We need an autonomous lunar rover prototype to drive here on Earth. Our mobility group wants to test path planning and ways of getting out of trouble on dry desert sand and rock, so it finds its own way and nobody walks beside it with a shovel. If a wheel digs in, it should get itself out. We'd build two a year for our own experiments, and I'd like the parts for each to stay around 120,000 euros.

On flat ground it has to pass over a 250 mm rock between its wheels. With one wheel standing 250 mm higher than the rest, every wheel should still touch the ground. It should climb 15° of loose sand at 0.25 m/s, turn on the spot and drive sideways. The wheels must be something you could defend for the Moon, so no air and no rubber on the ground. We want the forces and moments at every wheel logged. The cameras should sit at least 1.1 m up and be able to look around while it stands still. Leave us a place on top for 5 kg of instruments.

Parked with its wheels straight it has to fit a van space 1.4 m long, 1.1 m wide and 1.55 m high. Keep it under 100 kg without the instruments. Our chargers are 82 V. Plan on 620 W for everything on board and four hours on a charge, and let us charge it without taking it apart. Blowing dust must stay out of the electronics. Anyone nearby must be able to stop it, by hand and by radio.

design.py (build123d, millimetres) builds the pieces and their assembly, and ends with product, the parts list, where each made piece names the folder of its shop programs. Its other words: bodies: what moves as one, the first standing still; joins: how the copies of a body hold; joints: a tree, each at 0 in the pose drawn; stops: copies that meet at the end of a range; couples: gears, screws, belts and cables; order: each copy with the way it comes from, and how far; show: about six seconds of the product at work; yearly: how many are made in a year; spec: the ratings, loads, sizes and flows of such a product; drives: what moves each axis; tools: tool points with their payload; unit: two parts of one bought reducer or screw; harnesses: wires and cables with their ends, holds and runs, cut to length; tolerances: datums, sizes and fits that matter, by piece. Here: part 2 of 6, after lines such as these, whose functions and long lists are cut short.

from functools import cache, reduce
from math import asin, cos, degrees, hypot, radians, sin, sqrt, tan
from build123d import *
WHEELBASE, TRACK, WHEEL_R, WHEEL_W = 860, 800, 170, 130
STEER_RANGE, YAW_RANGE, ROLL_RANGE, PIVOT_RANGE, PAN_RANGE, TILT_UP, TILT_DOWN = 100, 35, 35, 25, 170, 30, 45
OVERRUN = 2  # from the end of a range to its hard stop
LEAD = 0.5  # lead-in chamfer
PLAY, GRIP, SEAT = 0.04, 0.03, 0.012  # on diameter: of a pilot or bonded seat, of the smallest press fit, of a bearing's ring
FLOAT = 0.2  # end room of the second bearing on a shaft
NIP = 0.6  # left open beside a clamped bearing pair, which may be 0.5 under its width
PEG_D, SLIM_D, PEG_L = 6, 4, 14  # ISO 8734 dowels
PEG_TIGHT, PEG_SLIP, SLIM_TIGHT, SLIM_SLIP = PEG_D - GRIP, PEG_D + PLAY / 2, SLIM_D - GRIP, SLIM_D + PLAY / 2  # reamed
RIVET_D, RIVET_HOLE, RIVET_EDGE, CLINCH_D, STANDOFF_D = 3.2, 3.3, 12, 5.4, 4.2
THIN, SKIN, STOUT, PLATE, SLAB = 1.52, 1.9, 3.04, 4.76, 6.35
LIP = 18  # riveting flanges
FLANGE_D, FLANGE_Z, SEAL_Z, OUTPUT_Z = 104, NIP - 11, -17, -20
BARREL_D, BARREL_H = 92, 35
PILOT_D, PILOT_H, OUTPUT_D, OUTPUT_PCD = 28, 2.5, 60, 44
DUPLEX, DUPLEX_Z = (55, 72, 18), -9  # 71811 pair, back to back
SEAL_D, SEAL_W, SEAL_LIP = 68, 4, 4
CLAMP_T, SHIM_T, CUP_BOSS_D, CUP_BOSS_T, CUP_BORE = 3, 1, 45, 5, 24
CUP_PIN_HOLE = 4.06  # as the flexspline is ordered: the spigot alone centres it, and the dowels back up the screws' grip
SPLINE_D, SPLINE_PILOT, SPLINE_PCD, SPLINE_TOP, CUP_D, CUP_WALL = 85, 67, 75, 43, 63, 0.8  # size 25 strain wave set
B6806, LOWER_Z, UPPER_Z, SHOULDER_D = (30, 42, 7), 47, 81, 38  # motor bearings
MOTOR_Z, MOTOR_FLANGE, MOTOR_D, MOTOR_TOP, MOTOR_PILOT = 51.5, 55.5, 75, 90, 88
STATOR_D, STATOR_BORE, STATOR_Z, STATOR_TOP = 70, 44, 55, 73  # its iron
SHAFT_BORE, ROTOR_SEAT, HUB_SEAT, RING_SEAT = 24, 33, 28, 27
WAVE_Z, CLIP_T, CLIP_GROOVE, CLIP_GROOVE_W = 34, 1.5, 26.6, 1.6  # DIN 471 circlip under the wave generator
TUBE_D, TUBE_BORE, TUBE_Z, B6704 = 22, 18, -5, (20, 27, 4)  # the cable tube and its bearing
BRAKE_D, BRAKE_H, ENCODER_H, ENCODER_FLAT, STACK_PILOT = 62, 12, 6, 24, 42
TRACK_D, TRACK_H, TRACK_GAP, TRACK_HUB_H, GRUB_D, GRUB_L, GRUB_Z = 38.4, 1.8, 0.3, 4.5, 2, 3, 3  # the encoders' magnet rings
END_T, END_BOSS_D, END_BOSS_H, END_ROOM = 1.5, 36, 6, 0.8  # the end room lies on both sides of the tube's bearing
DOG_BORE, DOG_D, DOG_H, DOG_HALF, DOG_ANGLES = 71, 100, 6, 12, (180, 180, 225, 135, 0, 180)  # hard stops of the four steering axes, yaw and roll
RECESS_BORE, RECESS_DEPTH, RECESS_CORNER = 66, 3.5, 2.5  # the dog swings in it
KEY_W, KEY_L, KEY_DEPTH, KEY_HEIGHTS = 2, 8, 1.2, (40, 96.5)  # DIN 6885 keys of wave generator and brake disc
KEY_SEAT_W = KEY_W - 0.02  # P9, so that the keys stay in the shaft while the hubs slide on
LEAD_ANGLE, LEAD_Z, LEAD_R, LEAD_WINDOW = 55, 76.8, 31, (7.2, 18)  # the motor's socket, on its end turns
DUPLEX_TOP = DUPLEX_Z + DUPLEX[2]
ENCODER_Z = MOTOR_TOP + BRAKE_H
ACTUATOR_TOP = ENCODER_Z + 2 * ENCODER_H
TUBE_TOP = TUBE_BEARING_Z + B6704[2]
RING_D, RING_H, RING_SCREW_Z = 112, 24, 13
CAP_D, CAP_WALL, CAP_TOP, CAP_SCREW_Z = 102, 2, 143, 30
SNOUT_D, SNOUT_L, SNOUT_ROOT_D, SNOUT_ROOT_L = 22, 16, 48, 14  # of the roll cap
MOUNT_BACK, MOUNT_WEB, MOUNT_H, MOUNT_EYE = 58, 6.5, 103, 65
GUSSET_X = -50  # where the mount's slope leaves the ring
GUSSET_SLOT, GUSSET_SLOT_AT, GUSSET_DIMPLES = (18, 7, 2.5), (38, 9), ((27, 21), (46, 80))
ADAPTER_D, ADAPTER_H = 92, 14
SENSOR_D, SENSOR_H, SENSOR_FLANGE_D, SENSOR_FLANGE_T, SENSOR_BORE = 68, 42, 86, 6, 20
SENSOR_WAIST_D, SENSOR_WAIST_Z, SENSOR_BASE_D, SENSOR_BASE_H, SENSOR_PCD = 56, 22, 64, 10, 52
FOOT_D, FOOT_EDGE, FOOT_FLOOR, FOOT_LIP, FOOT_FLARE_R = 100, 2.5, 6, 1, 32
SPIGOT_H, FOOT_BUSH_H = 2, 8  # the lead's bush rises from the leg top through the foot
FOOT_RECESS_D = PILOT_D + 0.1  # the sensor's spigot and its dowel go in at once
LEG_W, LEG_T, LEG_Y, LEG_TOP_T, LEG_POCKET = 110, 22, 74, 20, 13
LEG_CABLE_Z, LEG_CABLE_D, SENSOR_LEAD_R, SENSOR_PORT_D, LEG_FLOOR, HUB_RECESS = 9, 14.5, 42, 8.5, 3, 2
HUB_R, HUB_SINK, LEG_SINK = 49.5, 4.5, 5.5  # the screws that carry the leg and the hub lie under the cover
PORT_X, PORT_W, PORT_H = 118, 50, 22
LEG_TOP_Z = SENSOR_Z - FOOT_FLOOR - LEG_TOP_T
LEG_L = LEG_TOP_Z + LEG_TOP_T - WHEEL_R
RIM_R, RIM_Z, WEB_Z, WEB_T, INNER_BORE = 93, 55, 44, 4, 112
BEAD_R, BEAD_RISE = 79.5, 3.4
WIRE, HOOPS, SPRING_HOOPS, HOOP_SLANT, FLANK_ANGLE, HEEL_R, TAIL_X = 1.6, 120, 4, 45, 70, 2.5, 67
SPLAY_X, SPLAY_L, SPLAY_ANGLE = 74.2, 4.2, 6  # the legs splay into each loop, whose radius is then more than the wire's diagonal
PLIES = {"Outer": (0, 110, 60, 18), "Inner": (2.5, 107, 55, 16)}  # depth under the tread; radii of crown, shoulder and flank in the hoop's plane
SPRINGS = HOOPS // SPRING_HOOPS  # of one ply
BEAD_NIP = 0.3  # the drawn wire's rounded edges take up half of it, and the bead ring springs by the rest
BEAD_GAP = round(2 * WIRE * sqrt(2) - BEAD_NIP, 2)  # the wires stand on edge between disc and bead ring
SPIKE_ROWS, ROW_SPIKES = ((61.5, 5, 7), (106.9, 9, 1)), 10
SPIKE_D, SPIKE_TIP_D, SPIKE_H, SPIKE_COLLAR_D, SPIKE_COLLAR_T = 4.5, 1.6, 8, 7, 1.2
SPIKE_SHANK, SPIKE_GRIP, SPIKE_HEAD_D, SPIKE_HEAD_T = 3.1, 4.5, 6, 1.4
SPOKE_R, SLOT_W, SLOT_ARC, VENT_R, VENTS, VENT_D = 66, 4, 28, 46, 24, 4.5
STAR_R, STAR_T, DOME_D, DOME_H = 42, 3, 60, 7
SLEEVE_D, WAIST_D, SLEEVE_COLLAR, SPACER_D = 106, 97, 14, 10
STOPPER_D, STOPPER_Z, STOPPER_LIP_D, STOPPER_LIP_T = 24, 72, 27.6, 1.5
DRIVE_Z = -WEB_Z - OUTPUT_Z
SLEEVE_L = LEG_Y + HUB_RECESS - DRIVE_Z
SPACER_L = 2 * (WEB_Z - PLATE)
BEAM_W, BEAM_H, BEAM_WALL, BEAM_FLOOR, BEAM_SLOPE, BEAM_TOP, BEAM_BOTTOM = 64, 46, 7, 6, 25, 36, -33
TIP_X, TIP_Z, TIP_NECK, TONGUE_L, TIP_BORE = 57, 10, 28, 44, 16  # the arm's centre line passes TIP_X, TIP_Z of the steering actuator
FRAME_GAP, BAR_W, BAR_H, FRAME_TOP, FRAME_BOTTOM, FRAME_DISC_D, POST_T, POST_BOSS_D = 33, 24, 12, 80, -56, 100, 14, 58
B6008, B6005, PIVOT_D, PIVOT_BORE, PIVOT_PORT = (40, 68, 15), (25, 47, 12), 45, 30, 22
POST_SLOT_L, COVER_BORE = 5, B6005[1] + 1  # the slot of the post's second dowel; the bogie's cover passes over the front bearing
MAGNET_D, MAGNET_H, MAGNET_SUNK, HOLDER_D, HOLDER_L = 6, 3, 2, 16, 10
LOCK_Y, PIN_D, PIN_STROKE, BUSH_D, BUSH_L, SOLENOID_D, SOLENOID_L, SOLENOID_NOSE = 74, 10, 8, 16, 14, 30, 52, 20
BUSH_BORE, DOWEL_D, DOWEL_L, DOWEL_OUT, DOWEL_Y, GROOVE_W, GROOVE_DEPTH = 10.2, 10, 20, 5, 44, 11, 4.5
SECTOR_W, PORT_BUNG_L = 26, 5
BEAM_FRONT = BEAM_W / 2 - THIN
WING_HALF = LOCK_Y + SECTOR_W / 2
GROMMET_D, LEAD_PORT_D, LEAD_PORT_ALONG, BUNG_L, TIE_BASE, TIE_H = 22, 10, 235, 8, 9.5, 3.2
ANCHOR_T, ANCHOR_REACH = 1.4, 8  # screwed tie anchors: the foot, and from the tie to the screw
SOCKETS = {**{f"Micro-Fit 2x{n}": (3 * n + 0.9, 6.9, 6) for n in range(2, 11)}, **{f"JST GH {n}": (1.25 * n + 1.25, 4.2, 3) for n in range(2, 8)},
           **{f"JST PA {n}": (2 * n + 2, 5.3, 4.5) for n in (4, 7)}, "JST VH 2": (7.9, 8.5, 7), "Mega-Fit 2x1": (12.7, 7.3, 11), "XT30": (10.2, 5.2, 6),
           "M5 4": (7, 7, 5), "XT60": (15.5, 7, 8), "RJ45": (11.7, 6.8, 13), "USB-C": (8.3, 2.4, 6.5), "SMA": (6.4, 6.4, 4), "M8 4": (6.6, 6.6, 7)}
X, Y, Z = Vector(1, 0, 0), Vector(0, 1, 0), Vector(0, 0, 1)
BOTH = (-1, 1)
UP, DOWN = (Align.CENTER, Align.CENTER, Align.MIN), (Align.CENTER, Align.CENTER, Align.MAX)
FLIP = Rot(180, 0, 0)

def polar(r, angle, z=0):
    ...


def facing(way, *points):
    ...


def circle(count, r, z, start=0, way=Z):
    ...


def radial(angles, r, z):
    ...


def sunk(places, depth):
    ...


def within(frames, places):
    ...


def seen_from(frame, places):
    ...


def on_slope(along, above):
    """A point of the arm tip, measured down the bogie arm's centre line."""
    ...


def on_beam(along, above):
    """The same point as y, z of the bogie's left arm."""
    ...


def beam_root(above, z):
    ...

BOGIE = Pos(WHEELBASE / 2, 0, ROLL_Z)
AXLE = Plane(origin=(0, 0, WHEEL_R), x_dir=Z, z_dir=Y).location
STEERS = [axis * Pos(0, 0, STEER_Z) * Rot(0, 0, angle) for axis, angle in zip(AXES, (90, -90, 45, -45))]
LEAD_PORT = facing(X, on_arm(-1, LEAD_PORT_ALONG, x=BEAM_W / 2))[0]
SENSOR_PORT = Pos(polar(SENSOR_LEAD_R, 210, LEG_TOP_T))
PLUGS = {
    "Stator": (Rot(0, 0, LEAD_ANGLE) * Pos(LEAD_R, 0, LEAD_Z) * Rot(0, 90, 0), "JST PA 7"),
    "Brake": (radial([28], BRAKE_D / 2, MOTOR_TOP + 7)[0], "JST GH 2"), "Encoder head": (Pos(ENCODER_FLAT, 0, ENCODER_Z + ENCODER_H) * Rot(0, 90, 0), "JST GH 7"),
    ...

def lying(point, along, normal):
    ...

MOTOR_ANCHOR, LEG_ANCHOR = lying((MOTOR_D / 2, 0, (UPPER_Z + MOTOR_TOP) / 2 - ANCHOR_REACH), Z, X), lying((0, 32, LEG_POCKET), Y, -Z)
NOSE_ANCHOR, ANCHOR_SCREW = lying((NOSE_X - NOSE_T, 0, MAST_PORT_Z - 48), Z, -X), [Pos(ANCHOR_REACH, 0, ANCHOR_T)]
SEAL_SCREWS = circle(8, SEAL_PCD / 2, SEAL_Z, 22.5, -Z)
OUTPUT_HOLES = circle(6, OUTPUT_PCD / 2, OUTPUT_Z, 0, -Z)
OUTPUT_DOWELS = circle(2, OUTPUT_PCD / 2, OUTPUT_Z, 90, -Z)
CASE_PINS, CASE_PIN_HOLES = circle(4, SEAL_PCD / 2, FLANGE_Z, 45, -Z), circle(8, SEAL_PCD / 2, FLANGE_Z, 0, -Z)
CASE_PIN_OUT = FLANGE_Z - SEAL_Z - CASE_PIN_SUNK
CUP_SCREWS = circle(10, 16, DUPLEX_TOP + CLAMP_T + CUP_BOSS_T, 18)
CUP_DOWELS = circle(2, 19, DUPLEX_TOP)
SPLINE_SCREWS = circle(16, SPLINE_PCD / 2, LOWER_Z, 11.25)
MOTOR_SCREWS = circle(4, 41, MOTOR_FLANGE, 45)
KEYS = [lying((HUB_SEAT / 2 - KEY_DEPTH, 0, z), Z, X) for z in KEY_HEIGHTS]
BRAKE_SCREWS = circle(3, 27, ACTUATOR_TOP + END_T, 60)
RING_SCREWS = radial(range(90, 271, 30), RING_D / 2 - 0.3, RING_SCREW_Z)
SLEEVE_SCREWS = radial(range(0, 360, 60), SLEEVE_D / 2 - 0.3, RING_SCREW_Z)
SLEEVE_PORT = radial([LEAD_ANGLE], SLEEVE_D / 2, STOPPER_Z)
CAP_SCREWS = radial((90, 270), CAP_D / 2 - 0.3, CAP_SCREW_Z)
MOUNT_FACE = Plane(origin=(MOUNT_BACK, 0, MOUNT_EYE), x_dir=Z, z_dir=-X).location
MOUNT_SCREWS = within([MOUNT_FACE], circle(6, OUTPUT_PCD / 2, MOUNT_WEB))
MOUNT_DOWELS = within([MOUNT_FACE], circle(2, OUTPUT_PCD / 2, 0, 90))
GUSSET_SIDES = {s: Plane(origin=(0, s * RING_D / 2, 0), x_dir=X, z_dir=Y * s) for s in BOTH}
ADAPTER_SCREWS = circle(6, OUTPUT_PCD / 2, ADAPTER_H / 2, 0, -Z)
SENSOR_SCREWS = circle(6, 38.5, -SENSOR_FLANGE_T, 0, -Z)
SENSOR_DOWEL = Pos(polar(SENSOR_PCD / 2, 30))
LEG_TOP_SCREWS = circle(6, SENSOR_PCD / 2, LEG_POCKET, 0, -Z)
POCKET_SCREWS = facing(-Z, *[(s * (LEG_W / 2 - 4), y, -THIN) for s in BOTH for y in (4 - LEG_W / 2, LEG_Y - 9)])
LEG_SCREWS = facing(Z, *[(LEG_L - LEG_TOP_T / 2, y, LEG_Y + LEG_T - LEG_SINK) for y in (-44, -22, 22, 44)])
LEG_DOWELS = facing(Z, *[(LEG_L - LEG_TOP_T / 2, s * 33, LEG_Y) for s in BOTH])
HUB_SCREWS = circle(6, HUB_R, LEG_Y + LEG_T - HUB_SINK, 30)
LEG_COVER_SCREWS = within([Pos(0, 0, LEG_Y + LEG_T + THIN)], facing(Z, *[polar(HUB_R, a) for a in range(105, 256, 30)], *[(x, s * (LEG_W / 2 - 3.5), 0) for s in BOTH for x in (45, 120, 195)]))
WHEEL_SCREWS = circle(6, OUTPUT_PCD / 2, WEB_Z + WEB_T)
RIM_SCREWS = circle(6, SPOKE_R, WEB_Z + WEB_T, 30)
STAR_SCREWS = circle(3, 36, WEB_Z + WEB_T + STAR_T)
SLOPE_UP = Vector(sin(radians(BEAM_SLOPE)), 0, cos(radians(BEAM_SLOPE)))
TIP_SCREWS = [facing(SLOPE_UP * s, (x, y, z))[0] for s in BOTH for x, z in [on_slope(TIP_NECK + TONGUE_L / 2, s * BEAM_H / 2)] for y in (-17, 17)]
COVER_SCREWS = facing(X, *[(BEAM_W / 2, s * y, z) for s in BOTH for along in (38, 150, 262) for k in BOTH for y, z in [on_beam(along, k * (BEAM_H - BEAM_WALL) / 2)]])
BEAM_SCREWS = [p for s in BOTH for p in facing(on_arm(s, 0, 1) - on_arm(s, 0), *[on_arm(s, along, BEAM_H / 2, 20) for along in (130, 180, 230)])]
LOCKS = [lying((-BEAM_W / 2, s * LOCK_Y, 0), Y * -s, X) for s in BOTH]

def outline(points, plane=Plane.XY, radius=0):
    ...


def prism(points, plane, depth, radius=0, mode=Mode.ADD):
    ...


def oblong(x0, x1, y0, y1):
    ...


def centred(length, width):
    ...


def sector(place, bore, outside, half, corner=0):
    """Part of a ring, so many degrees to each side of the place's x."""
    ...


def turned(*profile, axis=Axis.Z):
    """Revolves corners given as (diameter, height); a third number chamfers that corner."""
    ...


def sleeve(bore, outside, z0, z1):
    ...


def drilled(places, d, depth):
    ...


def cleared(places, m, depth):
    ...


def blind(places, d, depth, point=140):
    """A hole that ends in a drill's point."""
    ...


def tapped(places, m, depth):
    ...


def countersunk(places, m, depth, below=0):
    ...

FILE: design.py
def riveted(places):
    drilled(sunk(places, -LEAD), RIVET_HOLE, 2 * SKIN + 1)


def pegged(places, depth=PEG_L / 2, d=PEG_TIGHT):
    """Blind reamed seats of pressed pins."""
    blind(places, d, depth + 1)


def stop_recess(face, travel):
    """In the face that an actuator drives: its ends meet the flanks of the stop ring's dog, flat on flat."""
    extrude(sector(face, RECESS_BORE, RING_D + 8, travel + OVERRUN + DOG_HALF, RECESS_CORNER), amount=-RECESS_DEPTH, dir=Plane(face).z_dir, mode=Mode.SUBTRACT)


def socket(place, kind):
    length, width, depth = SOCKETS[kind]
    with Locations(place):
        Box(width + 0.4, length + 0.4, depth + 0.2, align=DOWN, mode=Mode.SUBTRACT)


def flange(a, b, way, width=LIP, insets=(0, 0)):
    """A rectangular flange on the edge a-b, short of its ends by the insets."""
    a, b = Vector(a), Vector(b)
    along = (b - a).normalized()
    a, b = a + along * insets[0], b - along * insets[1]
    return [a, b, b + way * width, a + way * width]


def set_back(points, origin, way):
    """What lies of a panel beyond a bend's tangent line."""
    kept = []
    for p, q in zip(points, points[1:] + points[:1]):
        u, v = (p - origin).dot(way), (q - origin).dot(way)
        kept += [p] * (u >= 0) + ([p + (q - p) * (u / (u - v))] if u * v < 0 else [])
    return kept


def folded(t, outward, base, *flanges):
    """Sheet metal from the mould lines of one skin. A flange is (parent panel, corners); its first two corners lie on the fold. Inside radii are 1.1 t, 1.3 t from 3 mm."""
    drawn = [[Vector(p) for p in points] for points in (base, *[f[1] for f in flanges])]
    panels, normals, bends, inside = list(drawn), [outward], [], round(t * (1.1 if t < 3 else 1.3), 1)
    for child, (parent, _) in enumerate(flanges, 1):
        a, edge, normal = drawn[child][0], (drawn[child][1] - drawn[child][0]).normalized(), normals[parent]
        back, onward = [(v - edge * v.dot(edge)).normalized() for k in (parent, child) for v in [sum(drawn[k], Vector()) / len(drawn[k]) - a]]
        angle, hinge, convex = onward.get_angle(-back), onward.cross(back), onward.dot(normal) < 0
        radius = inside + t * convex
        setback = radius * tan(radians(angle / 2))
        normals.append(normal.rotate(Axis((0, 0, 0), hinge), angle))
        cuts = [(parent, a + back * setback, back), (child, a + onward * setback, onward)]
        for k, origin, way in cuts:
            panels[k] = set_back(panels[k], origin, way)
        bends.append((cuts, edge, normal, Axis(a + back * setback + normal * (-radius if convex else radius), hinge), angle))
    for points, normal in zip(panels, normals):
        plane = Plane(origin=points[0], z_dir=-normal)
        prism([tuple(plane.to_local_coords(p))[:2] for p in points], plane, t)
    for cuts, edge, normal, axis, angle in bends:
        spans = [[(p - origin).dot(edge) for p in panels[k] if abs((p - origin).dot(way)) < 1e-6] for k, origin, way in cuts]
        section = oblong(max(map(min, spans)), min(map(max, spans)), -t, 0)
        revolve(outline(section, Plane(origin=cuts[0][1], x_dir=edge, z_dir=edge.cross(normal))), axis, angle)


# ======== Common actuator
def make_gear_housing():
    with BuildPart() as part:
        turned((DUPLEX[1], FLANGE_Z, LEAD), (FLANGE_D, FLANGE_Z, LEAD), (FLANGE_D, 0, LEAD), (BARREL_D - 2 * PLAY, 0), (BARREL_D - 2 * PLAY, BARREL_H, 1),
               (SPLINE_PILOT, BARREL_H, LEAD), (SPLINE_PILOT, DUPLEX_TOP), (DUPLEX[1], DUPLEX_TOP))
        tapped(sunk(SEAL_SCREWS, FLANGE_Z - SEAL_Z), 4, 11)
        pegged(CASE_PIN_HOLES, PEG_L - CASE_PIN_OUT)
        tapped(sunk(SPLINE_SCREWS, LOWER_Z - BARREL_H), 4, 10)
        tapped(radial(range(0, 360, 30), BARREL_D / 2, RING_SCREW_Z), 4, 8)
        tapped(sunk(CAP_SCREWS, 4.7), 3, 7)
    return part.part


def make_seal_ring():
    """Lands on the output bearing's outer rings, short of the housing, and so clamps them; traps the lip seal."""
    with BuildPart() as part:
        turned((OUTPUT_D + 1, SEAL_Z), (FLANGE_D, SEAL_Z, 1), (FLANGE_D, FLANGE_Z - NIP, LEAD), (DUPLEX[1] - PLAY, FLANGE_Z - NIP), (DUPLEX[1] - PLAY, DUPLEX_Z, 0.3),
               (SEAL_D, DUPLEX_Z, LEAD), (SEAL_D, SEAL_Z + SEAL_LIP), (OUTPUT_D + 1, SEAL_Z + SEAL_LIP))
        countersunk(SEAL_SCREWS, 4, FLANGE_Z - SEAL_Z)
    return part.part


def make_stop_ring():
    """The seal ring of an axis that has a range. Its dog is the hard stop, and four dowels pass the torque to the housing.
    Their holes are reamed through ring and housing together, and the two stay a match-marked pair."""
    with BuildPart() as part:
        add(make_seal_ring())
        extrude(sector(Pos(0, 0, SEAL_Z), DOG_BORE, DOG_D, DOG_HALF), amount=DOG_H, dir=-Z)
        drilled(sunk(CASE_PINS, SEAL_Z - FLANGE_Z), PEG_SLIP, FLANGE_Z - SEAL_Z)
    return part.part


def make_lip_seal():
    z = SEAL_Z + SEAL_LIP
    with BuildPart() as part:
        turned((SEAL_D + 2 * GRIP, z), (SEAL_D + 2 * GRIP, z + SEAL_W), (OUTPUT_D + 1, z + SEAL_W), (OUTPUT_D, z + 1), (OUTPUT_D + 2, z + 1), (OUTPUT_D + 3, z + 3), (SEAL_D - 3, z + 3), (SEAL_D - 3, z))
    return part.part


def make_output_flange():
    """Flexspline and clamp disc are screwed and dowelled solid onto its face; its spigot, turned with the bearing seat, centres them."""
    shoulder, tip, seat = DUPLEX_Z - SHIM_T, DUPLEX_TOP + 2 * CLAMP_T, B6704[0] + PLAY
    with BuildPart() as part:
        turned((TUBE_BORE, OUTPUT_Z - PILOT_H, 1.5), (PILOT_D - PLAY, OUTPUT_Z - PILOT_H, LEAD), (PILOT_D - PLAY, OUTPUT_Z), (OUTPUT_D, OUTPUT_Z, 1), (OUTPUT_D, shoulder),
               (DUPLEX[0] + SEAT, shoulder), (DUPLEX[0] + SEAT, DUPLEX_TOP, LEAD), (CUP_BORE - SEAT, DUPLEX_TOP), (CUP_BORE - SEAT, tip, LEAD), (seat, tip, LEAD), (seat, TUBE_Z), (TUBE_BORE, TUBE_Z))
        tapped(OUTPUT_HOLES, 6, 13.5)
        pegged(OUTPUT_DOWELS)
        tapped(sunk(CUP_SCREWS, CLAMP_T + CUP_BOSS_T), 5, 9.5)
        pegged(CUP_DOWELS, d=SLIM_TIGHT)
    return part.part


def make_bearing_shim(t=SHIM_T):
    """Ground to suit its bearing pair, 1 to 1.5 thick, so that the inner rings stand 0.02 proud of the flange's face. The clamp disc then nips them,
    and the output lies at the same height whatever the pair's width."""
    return make_ring(DUPLEX[0] + 0.3, OUTPUT_D - 0.2, DUPLEX_Z - t, DUPLEX_Z)


def make_clamp_disc():
    with BuildPart() as part:
        turned(*[(d, z, LEAD) for d, z in oblong(CUP_BORE + 0.1, OUTPUT_D, DUPLEX_TOP, DUPLEX_TOP + CLAMP_T)])
        cleared(sunk(CUP_SCREWS, CUP_BOSS_T), 5, CLAMP_T)
        drilled(sunk(CUP_DOWELS, -CLAMP_T), SLIM_SLIP, CLAMP_T)
    return part.part


def make_flexspline():
    z = DUPLEX_TOP + CLAMP_T
    with BuildPart() as part:
        turned((CUP_BORE, z), (CUP_BOSS_D, z), (CUP_BOSS_D, z + 2), (CUP_D, z + 2), (CUP_D, SPLINE_TOP), (CUP_D - 2 * CUP_WALL, SPLINE_TOP), (CUP_D - 2 * CUP_WALL, z + 3),
               (CUP_BOSS_D, z + 3), (CUP_BOSS_D, z + CUP_BOSS_T), (CUP_BORE, z + CUP_BOSS_T))
        cleared(CUP_SCREWS, 5, CUP_BOSS_T)
        drilled(sunk(CUP_DOWELS, -CLAMP_T - CUP_BOSS_T), CUP_PIN_HOLE, CUP_BOSS_T)
    return part.part


def make_circular_spline():
    with BuildPart() as part:
        sleeve(CUP_D + 0.1, SPLINE_D, BARREL_H, SPLINE_TOP)
        sleeve(CUP_D + 0.1, SPLINE_PILOT - PLAY, BARREL_H - 2, SPLINE_TOP + 1.5)
        cleared(SPLINE_SCREWS, 4, LOWER_Z - BARREL_H)
    return part.part


def make_wave_generator():
    outside = CUP_D - 2 * CUP_WALL - 0.1
    with BuildPart() as part:
        turned((HUB_SEAT, WAVE_Z), (36, WAVE_Z), (36, WAVE_Z + 3), (46, WAVE_Z + 3), (46, WAVE_Z), (outside, WAVE_Z, LEAD), (outside, SPLINE_TOP),
               (ROTOR_SEAT, SPLINE_TOP), (ROTOR_SEAT, LOWER_Z), (HUB_SEAT, LOWER_Z))
        hub_keyway()
    return part.part


def make_bearing_plate():
    rim, top = MOTOR_PILOT - 1.5 * PLAY, LOWER_Z + B6806[2]
    with BuildPart() as part:
        turned((SHOULDER_D, SPLINE_TOP + 2), (SPLINE_PILOT, SPLINE_TOP + 2), (SPLINE_PILOT, SPLINE_TOP, 0.3), (rim, SPLINE_TOP, LEAD), (rim, MOTOR_Z, LEAD), (B6806[1] + 7, MOTOR_Z),
               (B6806[1] + 7, top, LEAD), (B6806[1] - SEAT, top, LEAD), (B6806[1] - SEAT, LOWER_Z), (SHOULDER_D, LOWER_Z))
        cleared(SPLINE_SCREWS, 4, LOWER_Z - SPLINE_TOP)
        drilled(sunk(SPLINE_SCREWS, LOWER_Z - MOTOR_Z), 8, MOTOR_Z - LOWER_Z)
        drilled(sunk(MOTOR_SCREWS, MOTOR_FLANGE - MOTOR_Z), 3, MOTOR_Z - SPLINE_TOP)
    return part.part


def make_motor_housing():
    seat, skirt, rim = UPPER_Z + B6806[2] + FLOAT, MOTOR_Z - 2.5, BARREL_D - 1
    with BuildPart() as part:
        turned((STATOR_D + PLAY, MOTOR_Z, LEAD), (MOTOR_PILOT, MOTOR_Z), (MOTOR_PILOT, skirt, 0.3), (rim, skirt, 0.3), (rim, MOTOR_FLANGE, LEAD), (MOTOR_D, MOTOR_FLANGE), (MOTOR_D, MOTOR_TOP, 1.5),
               (SHOULDER_D, MOTOR_TOP, LEAD), (SHOULDER_D, seat), (B6806[1] + SEAT, seat), (B6806[1] + SEAT, UPPER_Z, LEAD), (STATOR_D - 3, UPPER_Z), (STATOR_D - 3, STATOR_TOP),
               (STATOR_D + PLAY, STATOR_TOP))
        cleared(MOTOR_SCREWS, 3, MOTOR_FLANGE - MOTOR_Z)
        tapped(sunk(BRAKE_SCREWS, ACTUATOR_TOP + END_T - MOTOR_TOP), 3, 6)
        tapped(within([MOTOR_ANCHOR], sunk(ANCHOR_SCREW, ANCHOR_T)), 3, 7.5)
        window = oblong(-LEAD_WINDOW[0] / 2, LEAD_Z - STATOR_TOP + 3, -LEAD_WINDOW[1] / 2, LEAD_WINDOW[1] / 2)  # runs past the stator's shoulder, and so leaves no thin lip
        prism(window, Plane(PLUGS["Stator"][0]), MOTOR_D / 2 - LEAD_R + 1, 2.6, Mode.SUBTRACT)
    return part.part


def make_motor_shaft():
    z0, z1, groove, shoulder = WAVE_Z - 4, ENCODER_Z + ENCODER_H - 1, WAVE_Z - CLIP_GROOVE_W, LOWER_Z + B6806[2]
    journal, hub = B6806[0] + SEAT, HUB_SEAT - PLAY / 2
    with BuildPart() as part:
        turned((SHAFT_BORE, z0), (hub, z0, LEAD), (hub, groove), (CLIP_GROOVE, groove), (CLIP_GROOVE, WAVE_Z), (hub, WAVE_Z), (hub, LOWER_Z), (journal, LOWER_Z, 0.2), (journal, shoulder),
               (ROTOR_SEAT - PLAY, shoulder), (ROTOR_SEAT - PLAY, UPPER_Z, 0.3), (journal, UPPER_Z), (journal, MOTOR_TOP + 2, 0.2), (hub, MOTOR_TOP + 2), (hub, ENCODER_Z, 0.2),
               (RING_SEAT - PLAY, ENCODER_Z), (RING_SEAT - PLAY, z1, 0.3), (SHAFT_BORE, z1))
        with BuildSketch(*KEYS):
            SlotOverall(KEY_L, KEY_SEAT_W)
        extrude(amount=KEY_W, mode=Mode.SUBTRACT)
    return part.part


def make_circlip():
    with BuildPart() as part:
        with BuildSketch(Plane.XY.offset(WAVE_Z - CLIP_T)):
            with Locations((-0.7, 0)):
                Circle(CLIP_GROOVE / 2 + 2.5)
            with GridLocations(0, 7, 1, 2), Locations((CLIP_GROOVE / 2 + 2, 0)):
                Circle(2.5)
                Circle(1, mode=Mode.SUBTRACT)
            Circle(CLIP_GROOVE / 2, mode=Mode.SUBTRACT)
            Rectangle(CLIP_GROOVE, 2.4, align=(Align.MIN, Align.CENTER), mode=Mode.SUBTRACT)
        extrude(amount=CLIP_T)
    return part.part


def make_key():
    with BuildPart() as part:
        with BuildSketch():
            SlotOverall(KEY_L, KEY_W)
        extrude(amount=KEY_W)
    return part.part


def hub_keyway():
    prism(oblong(0, HUB_SEAT / 2 + 1, -KEY_W / 2, KEY_W / 2), Plane.XY, ACTUATOR_TOP, mode=Mode.SUBTRACT)


def make_brake_disc():
    """Slides on its key, between the shaft's shoulder and the input encoder's ring."""
    with BuildPart() as part:
        sleeve(HUB_SEAT, 44.6, MOTOR_TOP + 2, ENCODER_Z - 2)
        sleeve(HUB_SEAT, ROTOR_SEAT, MOTOR_TOP + 2, ENCODER_Z - 0.1)
        hub_keyway()
    return part.part


def make_encoder_ring(bore, grub):
    """A magnet track on a hub that a set screw holds against its shoulder."""
    z, hub = grub.position.Z - GRUB_Z, bore + 2 * GRUB_L
    with BuildPart() as part:
        turned((bore, z), (TRACK_D, z), (TRACK_D, z + TRACK_H), (hub, z + TRACK_H), (hub, z + TRACK_HUB_H), (bore, z + TRACK_HUB_H))
        drilled(sunk([grub], -1), GRUB_D, GRUB_L + 2)
    return part.part


def make_end_plate():
    """The cable tube's sealed bearing floats in it, and shuts sand out of brake, encoders and gear. The loom enters by its flared mouth."""
    z, pilot, seat = ACTUATOR_TOP, STACK_PILOT - PLAY, B6704[1] + SEAT
    with BuildPart() as part:
        turned((seat, z - 1, 0.3), (pilot, z - 1, 0.3), (pilot, z), (BRAKE_D, z, 0.3), (BRAKE_D, z + END_T, 0.3), (END_BOSS_D, z + END_T), (END_BOSS_D, z + END_BOSS_H, 1.5),
               (TUBE_BORE, z + END_BOSS_H, 1.5), (TUBE_BORE, TUBE_TOP + END_ROOM), (seat, TUBE_TOP + END_ROOM))
        cleared(BRAKE_SCREWS, 3, END_T)
    return part.part


def make_ring(bore, outside, z0, z1):
    """Bearing rings, rotor, standoffs, pins, magnet and rubber bushes."""
    with BuildPart() as part:
        sleeve(bore, outside, z0, z1)
    return part.part

def make_cable_tube():
    """Carries the output encoder's ring; in the steering and gimbal actuators it also shields the loom from the motor shaft."""
    low, high, journal = DUPLEX_TOP + 2 * CLAMP_T + 1, ENCODER_Z + ENCODER_H, B6704[0] + SEAT
    with BuildPart() as part:
        turned((TUBE_BORE, TUBE_Z), (B6704[0], TUBE_Z, 0.3), (B6704[0], low), (TUBE_D, low), (TUBE_D, high), (journal, high), (journal, TUBE_TOP, 0.3), (TUBE_BORE, TUBE_TOP))
    return part.part


def make_stator():
    """The upper end turns are potted with a connection board, whose socket takes the phases, the thermometer and their screens; the phases' screen goes on to the iron."""
    with BuildPart() as part:
        sleeve(STATOR_BORE, STATOR_D, STATOR_Z, STATOR_TOP)
        turned((STATOR_BORE + 7, STATOR_Z - 2.5, 1), (STATOR_D - 3, STATOR_Z - 2.5, 1), (STATOR_D - 3, STATOR_Z), (STATOR_BORE + 7, STATOR_Z))
        sleeve(STATOR_BORE + 2, STATOR_D - 3.4, STATOR_TOP, UPPER_Z - 0.3)
        prism(centred(*LEAD_WINDOW), Plane(PLUGS["Stator"][0]), STATOR_D / 2 - LEAD_R, mode=Mode.SUBTRACT)
        socket(*PLUGS["Stator"])
    return part.part


def make_brake():
    bore, pilot = B6806[0] + 2, SHOULDER_D - PLAY
    with BuildPart() as part:
        turned((bore, MOTOR_TOP - 1.5), (pilot, MOTOR_TOP - 1.5), (pilot, MOTOR_TOP), (BRAKE_D, MOTOR_TOP), (BRAKE_D, ENCODER_Z), (STACK_PILOT, ENCODER_Z), (STACK_PILOT, ENCODER_Z - 1.5),
               (45, ENCODER_Z - 1.5), (45, MOTOR_TOP + 1.5), (bore, MOTOR_TOP + 1.5))
        cleared(BRAKE_SCREWS, 3, ACTUATOR_TOP + END_T - MOTOR_TOP)
        socket(*PLUGS["Brake"])
    return part.part


def make_encoder_head():
    """Reads both rings, on one BiSS chain. Brake, head and end plate centre each other by their spigots."""
    bore, pilot, z, top = TRACK_D + 2 * TRACK_GAP, STACK_PILOT - PLAY, ENCODER_Z, ACTUATOR_TOP
    with BuildPart() as part:
        turned((bore, z - 1), (pilot, z - 1), (pilot, z), (BRAKE_D, z), (BRAKE_D, top), (STACK_PILOT, top), (STACK_PILOT, top - 1.2), (bore, top - 1.2))
        split(bisect_by=Plane.YZ.offset(ENCODER_FLAT), keep=Keep.BOTTOM)
        cleared(sunk(BRAKE_SCREWS, END_T), 3, top - z)
        socket(*PLUGS["Encoder head"])
    return part.part


def cap_shell():
    with BuildPart() as part:
        sleeve(0, CAP_D, RING_H, CAP_TOP)
        fillet(part.edges().sort_by(Axis.Z)[-1], 4)
        with Locations((0, 0, RING_H)):
            Cylinder(BARREL_D / 2 + 0.2, BARREL_H - RING_H, align=UP, mode=Mode.SUBTRACT)
        with Locations((0, 0, BARREL_H)):
            Cylinder(CAP_D / 2 - CAP_WALL, CAP_TOP - CAP_WALL - BARREL_H, align=UP, mode=Mode.SUBTRACT)
        countersunk(CAP_SCREWS, 3, 6, 0.3)
    return part.part


def make_cap():
    with BuildPart() as part:
        add(cap_shell())
        prism(oblong(-8, 8, 0, MOUNT_EYE + 16), Plane.YZ.offset(40), 15, 6, Mode.SUBTRACT)  # slides over the loom, and the mount's web covers it
    return part.part


def make_front_cap():
    """A low hood on its inboard side covers the loom where it rises from the arm"""
    with BuildPart() as part:
        add(cap_shell())
        prism([(49.4, RING_H), (TIP_X + 9, RING_H), (TIP_X + 9, 48), (49.4, 88.6)], Plane.XZ.offset(-11), 22)  # begins within the cap's wall
        prism([(42, RING_H), (TIP_X + 7, RING_H), (TIP_X + 7, 47.5), (47, 89), (42, 89)], Plane.XZ.offset(-9), 18, mode=Mode.SUBTRACT)
    return part.part


def make_roll_cap():
    """Goes on over the gimbal loom. Its snout holds the front loom on the roll axis, so that the whole twist falls on a straight length."""
    with BuildPart() as part:
        add(make_cap())
        turned((0, CAP_TOP), (SNOUT_ROOT_D, CAP_TOP), (SNOUT_D, CAP_TOP + SNOUT_ROOT_L), (SNOUT_D, CAP_TOP + SNOUT_L), (0, CAP_TOP + SNOUT_L))
        drilled(facing(Z, (0, 0, CAP_TOP + SNOUT_L)), TUBE_BORE, SNOUT_L + CAP_WALL)
    return part.part


def make_actuator_mount():
    """Carries the rear steering, yaw and roll actuators; its back has the actuator's output pattern."""
    r, inner, web = RING_D / 2, CAP_D / 2 + LEAD, MOUNT_BACK - MOUNT_WEB
    with BuildPart() as part:
        with BuildSketch():
            Circle(r)
            Rectangle(MOUNT_BACK, RING_D, align=(Align.MIN, Align.CENTER))
        extrude(amount=MOUNT_H)
        with BuildSketch(Plane.XY.offset(RING_H)) as pocket:
            Circle(inner)
            Rectangle(web, 2 * inner, align=(Align.MIN, Align.CENTER))
            fillet(pocket.vertices().group_by(Axis.X)[-1], 16)
        extrude(amount=MOUNT_H, mode=Mode.SUBTRACT)
        prism([(-r, RING_H), (GUSSET_X, RING_H), (web, MOUNT_H), (-r, MOUNT_H)], Plane.XZ.offset(-RING_D), 2 * RING_D, mode=Mode.SUBTRACT)
        barrel_seat()
        drilled(sunk(CAP_SCREWS, -6), 7.5, 6)  # for the driver
        drilled(sunk([MOUNT_FACE], -MOUNT_WEB), PILOT_D, MOUNT_WEB)
        countersunk(MOUNT_SCREWS, 6, MOUNT_WEB)
        drilled(sunk(MOUNT_DOWELS, -MOUNT_WEB), PEG_SLIP, MOUNT_WEB)
        for s, side in GUSSET_SIDES.items():
            with BuildSketch(side), Locations((GUSSET_SLOT_AT[0], -s * GUSSET_SLOT_AT[1])):
                SlotOverall(*GUSSET_SLOT[:2])
            extrude(amount=-GUSSET_SLOT[2], mode=Mode.SUBTRACT)
            blind([side.location * Pos(x, -s * z) for x, z in GUSSET_DIMPLES], 5.5, 2)
    return part.part


def make_roll_mount():
    """Hangs from the yaw output; the free edge of its back has the yaw stop's recess."""
    with BuildPart() as part:
        add(make_actuator_mount())
        stop_recess(MOUNT_FACE * FLIP, YAW_RANGE)
    return part.part


def barrel_seat():
    """The H7 bore, lead-in and radial screws of a ring that holds an actuator."""
    drilled(facing(-Z, (0, 0, 0)), BARREL_D, RING_H)
    Cone(BARREL_D / 2 + LEAD, BARREL_D / 2, LEAD, align=UP, mode=Mode.SUBTRACT)
    countersunk(RING_SCREWS, 4, 11, 0.3)


# ======== Leg
def make_sensor_adapter():
    with BuildPart() as part:
        turned((PILOT_D, 0, LEAD), (ADAPTER_D, 0, 1), (ADAPTER_D, ADAPTER_H, 1), (PILOT_D, ADAPTER_H, LEAD))
        cleared(ADAPTER_SCREWS, 6, ADAPTER_H / 2)
        drilled(sunk(ADAPTER_SCREWS, -ADAPTER_H / 2), 11, ADAPTER_H / 2)
        tapped(sunk(SENSOR_SCREWS, SENSOR_FLANGE_T), 4, 7)
        drilled(sunk(OUTPUT_DOWELS, -OUTPUT_Z), PEG_SLIP, ADAPTER_H)
        drilled(sunk([SENSOR_DOWEL], -ADAPTER_H), PEG_TIGHT, ADAPTER_H)
        stop_recess(lying((0, 0, ADAPTER_H), -Y, Z), STEER_RANGE)
    return part.part


def make_force_sensor():
    """Waisted between its flange and its base, which stands in the foot."""
    neck, pilot = SENSOR_H - SENSOR_FLANGE_T, PILOT_D - PLAY
    base, top = (SENSOR_BASE_D / 2, SENSOR_BASE_H), (SENSOR_D / 2, neck)
    with BuildPart() as part:
        with BuildSketch(Plane.XZ):
            with BuildLine():
                ThreePointArc(base, (SENSOR_WAIST_D / 2, SENSOR_WAIST_Z), top)
                Polyline(top, (SENSOR_FLANGE_D / 2, neck), (SENSOR_FLANGE_D / 2, SENSOR_H), (pilot / 2, SENSOR_H), (pilot / 2, 0), (SENSOR_BASE_D / 2, 0), base)
            make_face()
        revolve(axis=Axis.Z)
        sleeve(SENSOR_BORE, pilot, -SPIGOT_H, SENSOR_H + SPIGOT_H)
        cleared(sunk(SENSOR_SCREWS, SENSOR_H), 4, SENSOR_FLANGE_T)
        drilled(sunk(LEG_TOP_SCREWS, -LEG_POCKET), 5, 10)
        drilled([SENSOR_DOWEL * FLIP, Pos(0, 0, SENSOR_H) * SENSOR_DOWEL], PEG_SLIP, PEG_L / 2 + 1)
        socket(*PLUGS["Force sensor"])
    return part.part


def make_sensor_foot():
    """Flares from the sensor's waist out over the leg top, and so spreads the wheel's moments over the roof of its pocket."""
    pilot, cup, floor = FOOT_RECESS_D / 2, SENSOR_BASE_D / 2 + FLOAT, -FOOT_FLOOR
    edge, lip = (FOOT_D / 2, floor + FOOT_EDGE), (cup + FOOT_LIP, SENSOR_BASE_H)
    with BuildPart() as part:
        with BuildSketch(Plane.XZ):
            with BuildLine():
                RadiusArc(edge, lip, FOOT_FLARE_R)
                Polyline(lip, (cup, SENSOR_BASE_H), (cup, 0), (pilot, 0), (pilot, -PILOT_H), (SENSOR_BORE / 2, -PILOT_H), (SENSOR_BORE / 2, floor), (FOOT_D / 2, floor), edge)
            make_face()
        revolve(axis=Axis.Z)
        turned((SENSOR_BORE, floor - SPIGOT_H, LEAD), (PILOT_D - PLAY, floor - SPIGOT_H, LEAD), (PILOT_D - PLAY, floor), (SENSOR_BORE, floor))
        cleared(sunk(LEG_TOP_SCREWS, floor - LEG_POCKET), 5, FOOT_FLOOR)
        drilled([SENSOR_DOWEL], PEG_TIGHT, FOOT_FLOOR)
        drilled([Pos(0, 0, floor - LEG_TOP_T) * SENSOR_PORT * FLIP], SENSOR_PORT_D, SENSOR_BASE_H - floor)  # the sensor's lead
    return part.part


def make_leg_top():
    half, top = LEG_W / 2, LEG_TOP_T
    with BuildPart() as part:
        prism(oblong(-half, half, -half, LEG_Y), Plane.XY, LEG_TOP_T, 3)
        prism(oblong(5 - half, half - 5, 5 - half, LEG_Y - 18), Plane.XY, LEG_POCKET, 10, Mode.SUBTRACT)
        drilled(facing(Z, (0, 0, top)), PILOT_D, top)
        drilled([SENSOR_PORT], SENSOR_PORT_D, top)
        blind(facing(Y, (0, LEG_Y, LEG_CABLE_Z)), LEG_CABLE_D, 22, 118)
        cleared(LEG_TOP_SCREWS, 5, top)
        tapped(within([Pos(0, 0, -LEG_TOP_Z) * AXLE], sunk(LEG_SCREWS, LEG_T - LEG_SINK)), 5, 11)
        pegged(within([Pos(0, 0, -LEG_TOP_Z) * AXLE], LEG_DOWELS))
        drilled([Pos(0, 0, top) * SENSOR_DOWEL], PEG_SLIP, top)
        tapped(sunk(POCKET_SCREWS, THIN), 3, 8)
        drilled(within([LEG_ANCHOR], sunk(ANCHOR_SCREW, ANCHOR_T)), 3, top - LEG_POCKET)
    return part.part


def make_pocket_cover():
    """Keeps what the tyre throws up out of the leg"""
    with BuildPart() as part:
        prism(oblong(-LEG_W / 2, LEG_W / 2, -LEG_W / 2, LEG_Y - LEAD), Plane.XY, -THIN, 3)
        cleared(POCKET_SCREWS, 3, THIN)
    return part.part


def leg_outline(z):
    with BuildSketch(Plane.XY.offset(z)) as sketch:
        Circle(LEG_W / 2)
        Rectangle(LEG_L, LEG_W, align=(Align.MIN, Align.CENTER))
        fillet(sketch.vertices().group_by(Axis.X)[-1], 3)
    return sketch.sketch


def make_leg():
    """A channel, open to its cover, that leads the drive's loom down to the hub."""
    face = LEG_Y + LEG_T
    with BuildPart() as part:
        extrude(leg_outline(LEG_Y), amount=LEG_T)
        with BuildSketch(Plane.XY.offset(face)) as pocket:
            Polygon(*oblong(62, LEG_L - 24, -48, 48), align=None)
            Polygon(*oblong(0, LEG_L - 3, -14, 14), align=None)
            fillet(pocket.vertices(), 8)
        extrude(amount=LEG_FLOOR - LEG_T, mode=Mode.SUBTRACT)
        drilled(facing(-Z, (LEG_TOP_Z + LEG_CABLE_Z - WHEEL_R, 0, LEG_Y)), LEG_CABLE_D + 1, LEG_FLOOR)
        drilled(facing(Z, (0, 0, face)), 88, LEG_T)
        drilled(facing(-Z, (0, 0, LEG_Y)), SLEEVE_D + 0.1, HUB_RECESS)  # centres the hub sleeve
        drilled(sunk(LEG_DOWELS, -LEG_T), PEG_SLIP, LEG_T)
        for places, m, head, depth in ((HUB_SCREWS, 4, 7.6, HUB_SINK), (LEG_SCREWS, 5, 9.5, LEG_SINK)):
            cleared(places, m, LEG_T)
            drilled(sunk(places, -depth), head, depth)
        tapped(sunk(LEG_COVER_SCREWS, THIN), 3, 8)
    return part.part


def make_leg_cover():
    with BuildPart() as part:
        extrude(leg_outline(LEG_Y + LEG_T), amount=THIN)
        prism(centred(PORT_H, PORT_W), Plane(origin=(PORT_X, 0, LEG_Y + LEG_T)), THIN, 4, Mode.SUBTRACT)
        cleared(LEG_COVER_SCREWS, 3, THIN)
    return part.part


def make_port_plug():
    with BuildPart() as part:
        prism(centred(PORT_H + 6, PORT_W + 6), Plane.XY, 2.5, 6)
        prism(centred(PORT_H, PORT_W), Plane.XY, -THIN, 4)
        prism(centred(PORT_H + 1, PORT_W + 1), Plane.XY.offset(-THIN), -1.5, 4.5)
    return part.part


def make_hub_sleeve():
    """Holds the drive actuator inside the wheel"""
    with BuildPart() as part:
        turned((BARREL_D, 0, LEAD), (SLEEVE_D, 0, LEAD), (SLEEVE_D, RING_H), (WAIST_D, RING_H), (WAIST_D, SLEEVE_L - SLEEVE_COLLAR), (SLEEVE_D, SLEEVE_L - SLEEVE_COLLAR),
               (SLEEVE_D, SLEEVE_L, LEAD), (BARREL_D, SLEEVE_L, LEAD))
        countersunk(SLEEVE_SCREWS, 4, 8, 0.3)
        drilled(SLEEVE_PORT, STOPPER_D, 10)  # a finger reaches the motor's plug
        tapped(sunk(HUB_SCREWS, LEG_T - HUB_SINK - HUB_RECESS + DRIVE_Z), 4, 11)
    return part.part


def make_sleeve_stopper():
    """A closed grommet, bent to the sleeve's waist, with a lip on each side of the wall"""
    with BuildPart() as part:
        sleeve(BARREL_D - 2 * STOPPER_LIP_T, WAIST_D + 2 * STOPPER_LIP_T, RING_H, SLEEVE_L)
        with Locations(*SLEEVE_PORT):
            Cylinder(STOPPER_LIP_D / 2, SLEEVE_D / 2, align=DOWN, mode=Mode.INTERSECT)
        add(make_hub_sleeve(), mode=Mode.SUBTRACT)
        drilled(sunk(SLEEVE_PORT, (SLEEVE_D - WAIST_D) / 2 + 1), STOPPER_D - 4, 10)
    return part.part


# ======== Wheel
@cache
def hoop(ply):
    """The wire's centre line from heel to heel, in a plane that slants across the tread: to the right in the outer ply, to the left in the inner."""
    (depth, crown, shoulder, flank), layer, slant = PLIES[ply], list(PLIES).index(ply), cos(radians(HOOP_SLANT))
    widest, bead = WHEEL_W / 2 / slant - WIRE * (1 + 2 * layer), (WEB_Z - BEAD_NIP / 2) / slant + WIRE * (3 - 2 * layer)
    blend = degrees(asin((widest - shoulder) / (crown - shoulder)))
    straight = (widest - bead - (flank + HEEL_R) * (1 - cos(radians(FLANK_ANGLE)))) / sin(radians(FLANK_ANGLE))
    with BuildLine() as line:
        tread = CenterArc((WHEEL_R - WIRE / 2 - depth - crown, 0), crown, -blend, 2 * blend)
        for end, s in enumerate(BOTH):
            edge = JernArc(tread @ end, (tread % end) * s, shoulder, s * (90 - blend))
            edge = JernArc(edge @ 1, edge % 1, flank, s * FLANK_ANGLE)
            edge = PolarLine(edge @ 1, straight, direction=edge % 1)
            JernArc(edge @ 1, edge % 1, HEEL_R, -s * FLANK_ANGLE)
    return line.wire().rotate(Axis.X, 90 + HOOP_SLANT * BOTH[layer])


def hoop_leg(heel, side, looped):
    """From a heel into the bead, and there away from the hoop that it is looped to. A spring's two ends stay straight."""
    if not looped:
        return [Line(heel, (TAIL_X, heel.Y, heel.Z))]
    straight = Line(heel, (SPLAY_X - side * heel.Y * tan(radians(180 / HOOPS)), heel.Y, heel.Z))
    chord = polar(2 * HEEL_R * sin(radians(SPLAY_ANGLE / 2)), 180 + side * SPLAY_ANGLE / 2)
    knee = TangentArc(straight @ 1, straight @ 1 + chord, tangent=-X)
    return [straight, knee, PolarLine(knee @ 1, SPLAY_L, direction=knee % 1)]


def spring_path(ply):
    """Hoops side by side, joined at one bead and then at the other by flat loops."""
    heels = sorted((hoop(ply) @ 0, hoop(ply) @ 1), key=lambda p: p.Z)
    edges = []
    for k in range(SPRING_HOOPS):
        first, last = heels[::(-1) ** k]
        way_in, way_out = hoop_leg(first, -1, k > 0), hoop_leg(last, 1, k < SPRING_HOOPS - 1)
        run = [edge.rotate(Axis.Z, 360 * k / HOOPS) for edge in (*reversed(way_in), *hoop(ply).edges(), *way_out)]
        edges += [TangentArc(edges[-1] @ 1, run[0] @ 1, tangent=edges[-1] % 1), *run] if edges else run
    return Wire(edges)


def wire_section(path):
    """Square to the plane of the first hoop."""
    return Plane(origin=path @ 0, x_dir=Z.rotate(Axis((0, 0, 0), path % 0), HOOP_SLANT), z_dir=path % 0)


def tyre_spring(ply):
    """The hoops are the rover's only springing; with a wheel lifted, one tyre carries half of its weight."""
    path = spring_path(ply)
    with BuildPart() as part:
        with BuildSketch(wire_section(path)):
            Rectangle(WIRE, WIRE)
        sweep(path=path)
    return part.part


def make_outer_tyre_spring():
    return tyre_spring("Outer")


def make_inner_tyre_spring():
    return tyre_spring("Inner")


def make_spike(head=SPIKE_HEAD_D):
    """Pushed through an eye of the mesh and riveted over inside, it also ties the two plies together. Before that its head is a plain tail."""
    end = -SPIKE_GRIP - round(SPIKE_HEAD_T * (SPIKE_HEAD_D / head) ** 2, 2)
    with BuildPart() as part:
        turned((0, -SPIKE_GRIP), (SPIKE_SHANK, -SPIKE_GRIP), (SPIKE_SHANK, 0), (SPIKE_COLLAR_D, 0), (SPIKE_COLLAR_D, SPIKE_COLLAR_T, 0.3), (SPIKE_D, SPIKE_COLLAR_T), (SPIKE_TIP_D, SPIKE_H), (0, SPIKE_H))
        sleeve(0, head, end, -SPIKE_GRIP)
    return part.part


def spike_seat(along):
    """On the outside of the first outer hoop, so far from the crown, and square to the tyre."""
    wire, plane = hoop("Outer"), Z.rotate(Axis.X, 90 - HOOP_SLANT)
    share = 0.5 + along / wire.length * (1 if (wire @ 1).Z > 0 else -1)
    point, heading = wire @ share, wire % share
    normal = Z.cross(point).cross(heading).normalized()
    normal *= 1 if normal.dot(point) > 0 else -1
    return facing(normal, point + normal * WIRE / 2 * (abs(normal.dot(plane)) + abs(normal.dot(plane.cross(heading)))))[0]


SPRING_TURNS = [Rot(0, 0, 360 * k / SPRINGS) for k in range(SPRINGS)]
# Each spike: the outer and the inner spring that it ties together, and its place. No spring is without one.
SPIKES = [([(n + way * s * slant) % HOOPS // SPRING_HOOPS for way in BOTH], Rot(0, 0, 360 * (n - s * slant + 0.5) / HOOPS) * seat)
          for s in BOTH for along, slant, first in SPIKE_ROWS for seat in [spike_seat(s * along)] for n in range(first, HOOPS, HOOPS // ROW_SPIKES)]


def wheel_disc(bore):
    web = WEB_Z + WEB_T
    with BuildPart() as part:
        turned((bore, WEB_Z, LEAD), (2 * BEAD_R, WEB_Z, LEAD), (2 * BEAD_R, WEB_Z + BEAD_GAP), (2 * RIM_R - 8, WEB_Z + BEAD_GAP), (2 * RIM_R, RIM_Z - 2.5), (2 * RIM_R, RIM_Z + 2),
               (2 * RIM_R - 5, RIM_Z + 2), (2 * RIM_R - 14, web + BEAD_RISE), (2 * BEAD_R - 8, web + BEAD_RISE), (2 * BEAD_R - 8 - 2 * BEAD_RISE, web), (bore, web, LEAD))
        with BuildSketch(Plane.XY.offset(WEB_Z)):
            for k in range(6):
                SlotArc(Edge.make_circle(SPOKE_R, start_angle=60 * k - SLOT_ARC / 2, end_angle=60 * k + SLOT_ARC / 2), SLOT_W)
        extrude(amount=WEB_T, mode=Mode.SUBTRACT)
        cleared(RIM_SCREWS, 5, WEB_T)
    return part.part


def make_outer_disc():
    with BuildPart() as part:
        add(wheel_disc(PILOT_D))
        cleared(WHEEL_SCREWS, 6, WEB_T)
        drilled(circle(VENTS, VENT_R, WEB_Z + WEB_T), VENT_D, WEB_T)
        drilled(sunk(STAR_SCREWS, STAR_T), 3, WEB_T)
    return part.part


def make_inner_disc():
    return wheel_disc(INNER_BORE)


def make_bead_ring():
    """Clamps the tyre's edge from inside"""
    with BuildPart() as part:
        with BuildSketch(Plane.XY.offset(WEB_Z - PLATE)):
            Circle(RIM_R - 4)
            Circle(SPOKE_R + 6, mode=Mode.SUBTRACT)
            with PolarLocations(SPOKE_R + 5, 6, 30):
                SlotOverall(26, 16)
        extrude(amount=PLATE)
        cleared(RIM_SCREWS, 5, WEB_T + PLATE)
    return part.part


def make_wheel_spacer():
    with BuildPart() as part:
        turned((0, -SPACER_L / 2), (SPACER_D, -SPACER_L / 2, LEAD), (SPACER_D, SPACER_L / 2, LEAD), (0, SPACER_L / 2))
        tapped([facing(Z * s, (0, 0, s * SPACER_L / 2))[0] for s in BOTH], 5, 11)
    return part.part


def make_hub_cap():
    z = WEB_Z + WEB_T
    with BuildPart() as part:
        with BuildSketch(Plane.XY.offset(z)):
            Circle(STAR_R)
            with PolarLocations(DOME_D / 2 + 43, 6, 30):
                Circle(40, mode=Mode.SUBTRACT)
        extrude(amount=STAR_T)
        sleeve(0, DOME_D, z, z + DOME_H)
        drilled(facing(-Z, (0, 0, z)), DOME_D - 4, DOME_H - 2)  # room for the wheel screws
        blind(facing(Z, (0, 0, z + DOME_H)), 3.4, LEAD)  # blind, so that no sand gets in
        countersunk(STAR_SCREWS, 3, STAR_T)
    return part.part


# ======== Bogie and its frame
def make_arm_tip():
    half, tongue, end = BEAM_H / 2, BEAM_H / 2 - BEAM_WALL - PLAY, TIP_NECK + TONGUE_L
    heel_x = FLANGE_D / 2 + 2
    (x0, z0), (x1, z1), slope = on_slope(TIP_NECK, -half), on_slope(TIP_NECK, half), tan(radians(BEAM_SLOPE))
    with BuildPart() as part:
        with BuildSketch(Plane.XY.offset(-BEAM_H)) as plan:
            Circle(RING_D / 2)
            Rectangle(RING_D, BEAM_W, align=(Align.MIN, Align.CENTER))
            fillet(plan.vertices().filter_by_position(Axis.X, 1, RING_D / 2 - 1), 12)
        extrude(amount=BEAM_H + RING_H)
        prism([(-RING_D, 0), (heel_x, 0), (heel_x, z0 + (x0 - heel_x) * slope), (x0, z0), (x1, z1), (x1 - (RING_H - z1) / slope, RING_H), (-RING_D, RING_H)],
              Plane.XZ.offset(-RING_D), 2 * RING_D, mode=Mode.INTERSECT)
        width = BEAM_W - 2 * BEAM_FLOOR - 2 * PLAY
        prism([on_slope(TIP_NECK, -tongue), on_slope(end, -tongue), on_slope(end, tongue), on_slope(TIP_NECK, tongue)], Plane.XZ.offset(-width / 2), width)
        barrel_seat()
        tapped(sunk(TIP_SCREWS, BEAM_WALL), 5, 10.5)
        x, z = on_slope(end, 0)
        blind(facing(Y.cross(SLOPE_UP), (x, 0, z)), TIP_BORE, end, 118)  # the loom's way
        blind(facing(Z, (TIP_X, 0, RING_H)), TIP_BORE + 1, RING_H - TIP_Z + 2)
    return part.part


def beam_outline(inset, end):
    """The V of the bogie, seen from the front, inset from its outside."""
    half = BEAM_H / 2 - inset
    left = [beam_root(-half, BEAM_BOTTOM + inset), on_beam(end, -half), on_beam(end, half), beam_root(half, BEAM_TOP - inset)]
    with BuildSketch() as sketch:
        Polygon(*left, *[(-y, z) for y, z in reversed(left)], align=None)
        fillet(sketch.vertices().filter_by_position(Axis.X, -TRACK / 4, TRACK / 4), 30)
    return sketch.sketch


def make_bogie_beam():
    """A channel, open to the front, for the looms and the lock solenoids."""
    with BuildPart() as part:
        with BuildSketch(Plane.YZ.offset(-BEAM_W / 2)):
            add(beam_outline(0, TIP_NECK))
        extrude(amount=BEAM_W - THIN)
        with BuildSketch(Plane.YZ.offset(BEAM_FLOOR - BEAM_W / 2)) as pocket:
            add(beam_outline(BEAM_WALL, 0))
            Rectangle(PIVOT_D + 13, 2 * BEAM_H, mode=Mode.SUBTRACT)
            fillet(pocket.vertices().filter_by_position(Axis.X, -30, 30), 10)
        extrude(amount=BEAM_W, mode=Mode.SUBTRACT)
        prism(centred(2 * PIVOT_D, PIVOT_PORT + 2), Plane.YZ.offset(-PIVOT_PORT / 2 - 1), BEAM_W, mode=Mode.SUBTRACT)
        drilled(facing(X, (BEAM_FRONT, 0, 0)), PIVOT_D, BEAM_W)
        drilled(sunk(LOCKS, -BEAM_FLOOR), SOLENOID_NOSE, BEAM_FLOOR)
        swing = PIVOT_RANGE - degrees((GROOVE_W - DOWEL_D) / 2 / DOWEL_Y)
        with BuildSketch(Plane.YZ.offset(-BEAM_W / 2)):  # the stop pins run in these grooves
            for angle in (0, 180):
                SlotArc(Edge.make_circle(DOWEL_Y, start_angle=angle - swing, end_angle=angle + swing), GROOVE_W)
        extrude(amount=GROOVE_DEPTH, mode=Mode.SUBTRACT)
        tapped(sunk(COVER_SCREWS, THIN), 3, 8)
        drilled(BEAM_SCREWS, 3, BEAM_WALL)  # spare fixing points, shut by their screws
        cleared(seen_from(BOGIE, within(STEERS[:2], TIP_SCREWS)), 5, BEAM_WALL)
    return part.part


def make_bogie_cover():
    with BuildPart() as part:
        with BuildSketch(Plane.YZ.offset(BEAM_FRONT)):
            add(beam_outline(0, TIP_NECK))
            Circle(COVER_BORE / 2, mode=Mode.SUBTRACT)
        extrude(amount=THIN)
        drilled([LEAD_PORT], LEAD_PORT_D, THIN)  # the pivot encoder's lead
        cleared(COVER_SCREWS, 3, THIN)
    return part.part


def make_pivot_shaft():
    """Hollow from behind; the loom parts in it and leaves by the cross hole"""
    x0, x1 = -FRAME_GAP - B6008[2], FRAME_GAP + B6005[2]
    with BuildPart() as part:
        turned((PIVOT_BORE, x0, 1), (B6008[0] + SEAT, x0, LEAD), (B6008[0] + SEAT, -FRAME_GAP), (PIVOT_D + 3 * GRIP, -FRAME_GAP, LEAD), (PIVOT_D + 3 * GRIP, FRAME_GAP - 2, LEAD), (31, FRAME_GAP - 2),
               (31, FRAME_GAP), (B6005[0] + SEAT, FRAME_GAP), (B6005[0] + SEAT, x1, LEAD), (HOLDER_D, x1), (HOLDER_D, x1 - HOLDER_L), (0, x1 - HOLDER_L), (0, 18), (PIVOT_BORE, 18), axis=Axis.X)
        drilled(facing(Y, (0, PIVOT_D, 0)), PIVOT_PORT, 2 * PIVOT_D)
    return part.part


def make_magnet_holder():
    """Aluminium: it keeps the shaft's steel 5 mm from the encoder's magnet"""
    d, seat = HOLDER_D - PLAY, MAGNET_D + 0.1
    with BuildPart() as part:
        turned((0, -HOLDER_L), (d, -HOLDER_L, LEAD), (d, 0, 0.3), (seat, 0), (seat, -MAGNET_SUNK), (0, -MAGNET_SUNK))
    return part.part

def frame_outline(x, boss, width, wings=False):
    with BuildSketch(Plane.YZ.offset(x)) as sketch:
        Circle(boss / 2)
        with Locations((0, (FRAME_TOP + FRAME_BOTTOM) / 2)):
            Rectangle(width, FRAME_TOP - FRAME_BOTTOM)
        if wings:
            Rectangle(2 * LOCK_Y, 30)
            for angle in (0, 180):  # the lock pins ride on these sectors over the pivot's whole swing
                SlotArc(Edge.make_circle(LOCK_Y, start_angle=angle - PIVOT_RANGE, end_angle=angle + PIVOT_RANGE), SECTOR_W)
            tip = polar(LOCK_Y, PIVOT_RANGE)
            with GridLocations(tip.X + WING_HALF, 0, 2, 1):  # flats for the bow's feet
                Rectangle(WING_HALF - tip.X, tip.Y + SECTOR_W / 2, align=(Align.CENTER, Align.MIN))
        roots = (boss / 2, LOCK_Y - SECTOR_W / 2)
        fillet([v for v in sketch.vertices() if any(abs(hypot(v.X, v.Y) - r) < 0.01 for r in roots) and abs(v.Y) > 1 and min(abs(v.X), abs(v.Y)) < 16], 5 if wings else 7)
    return sketch.sketch
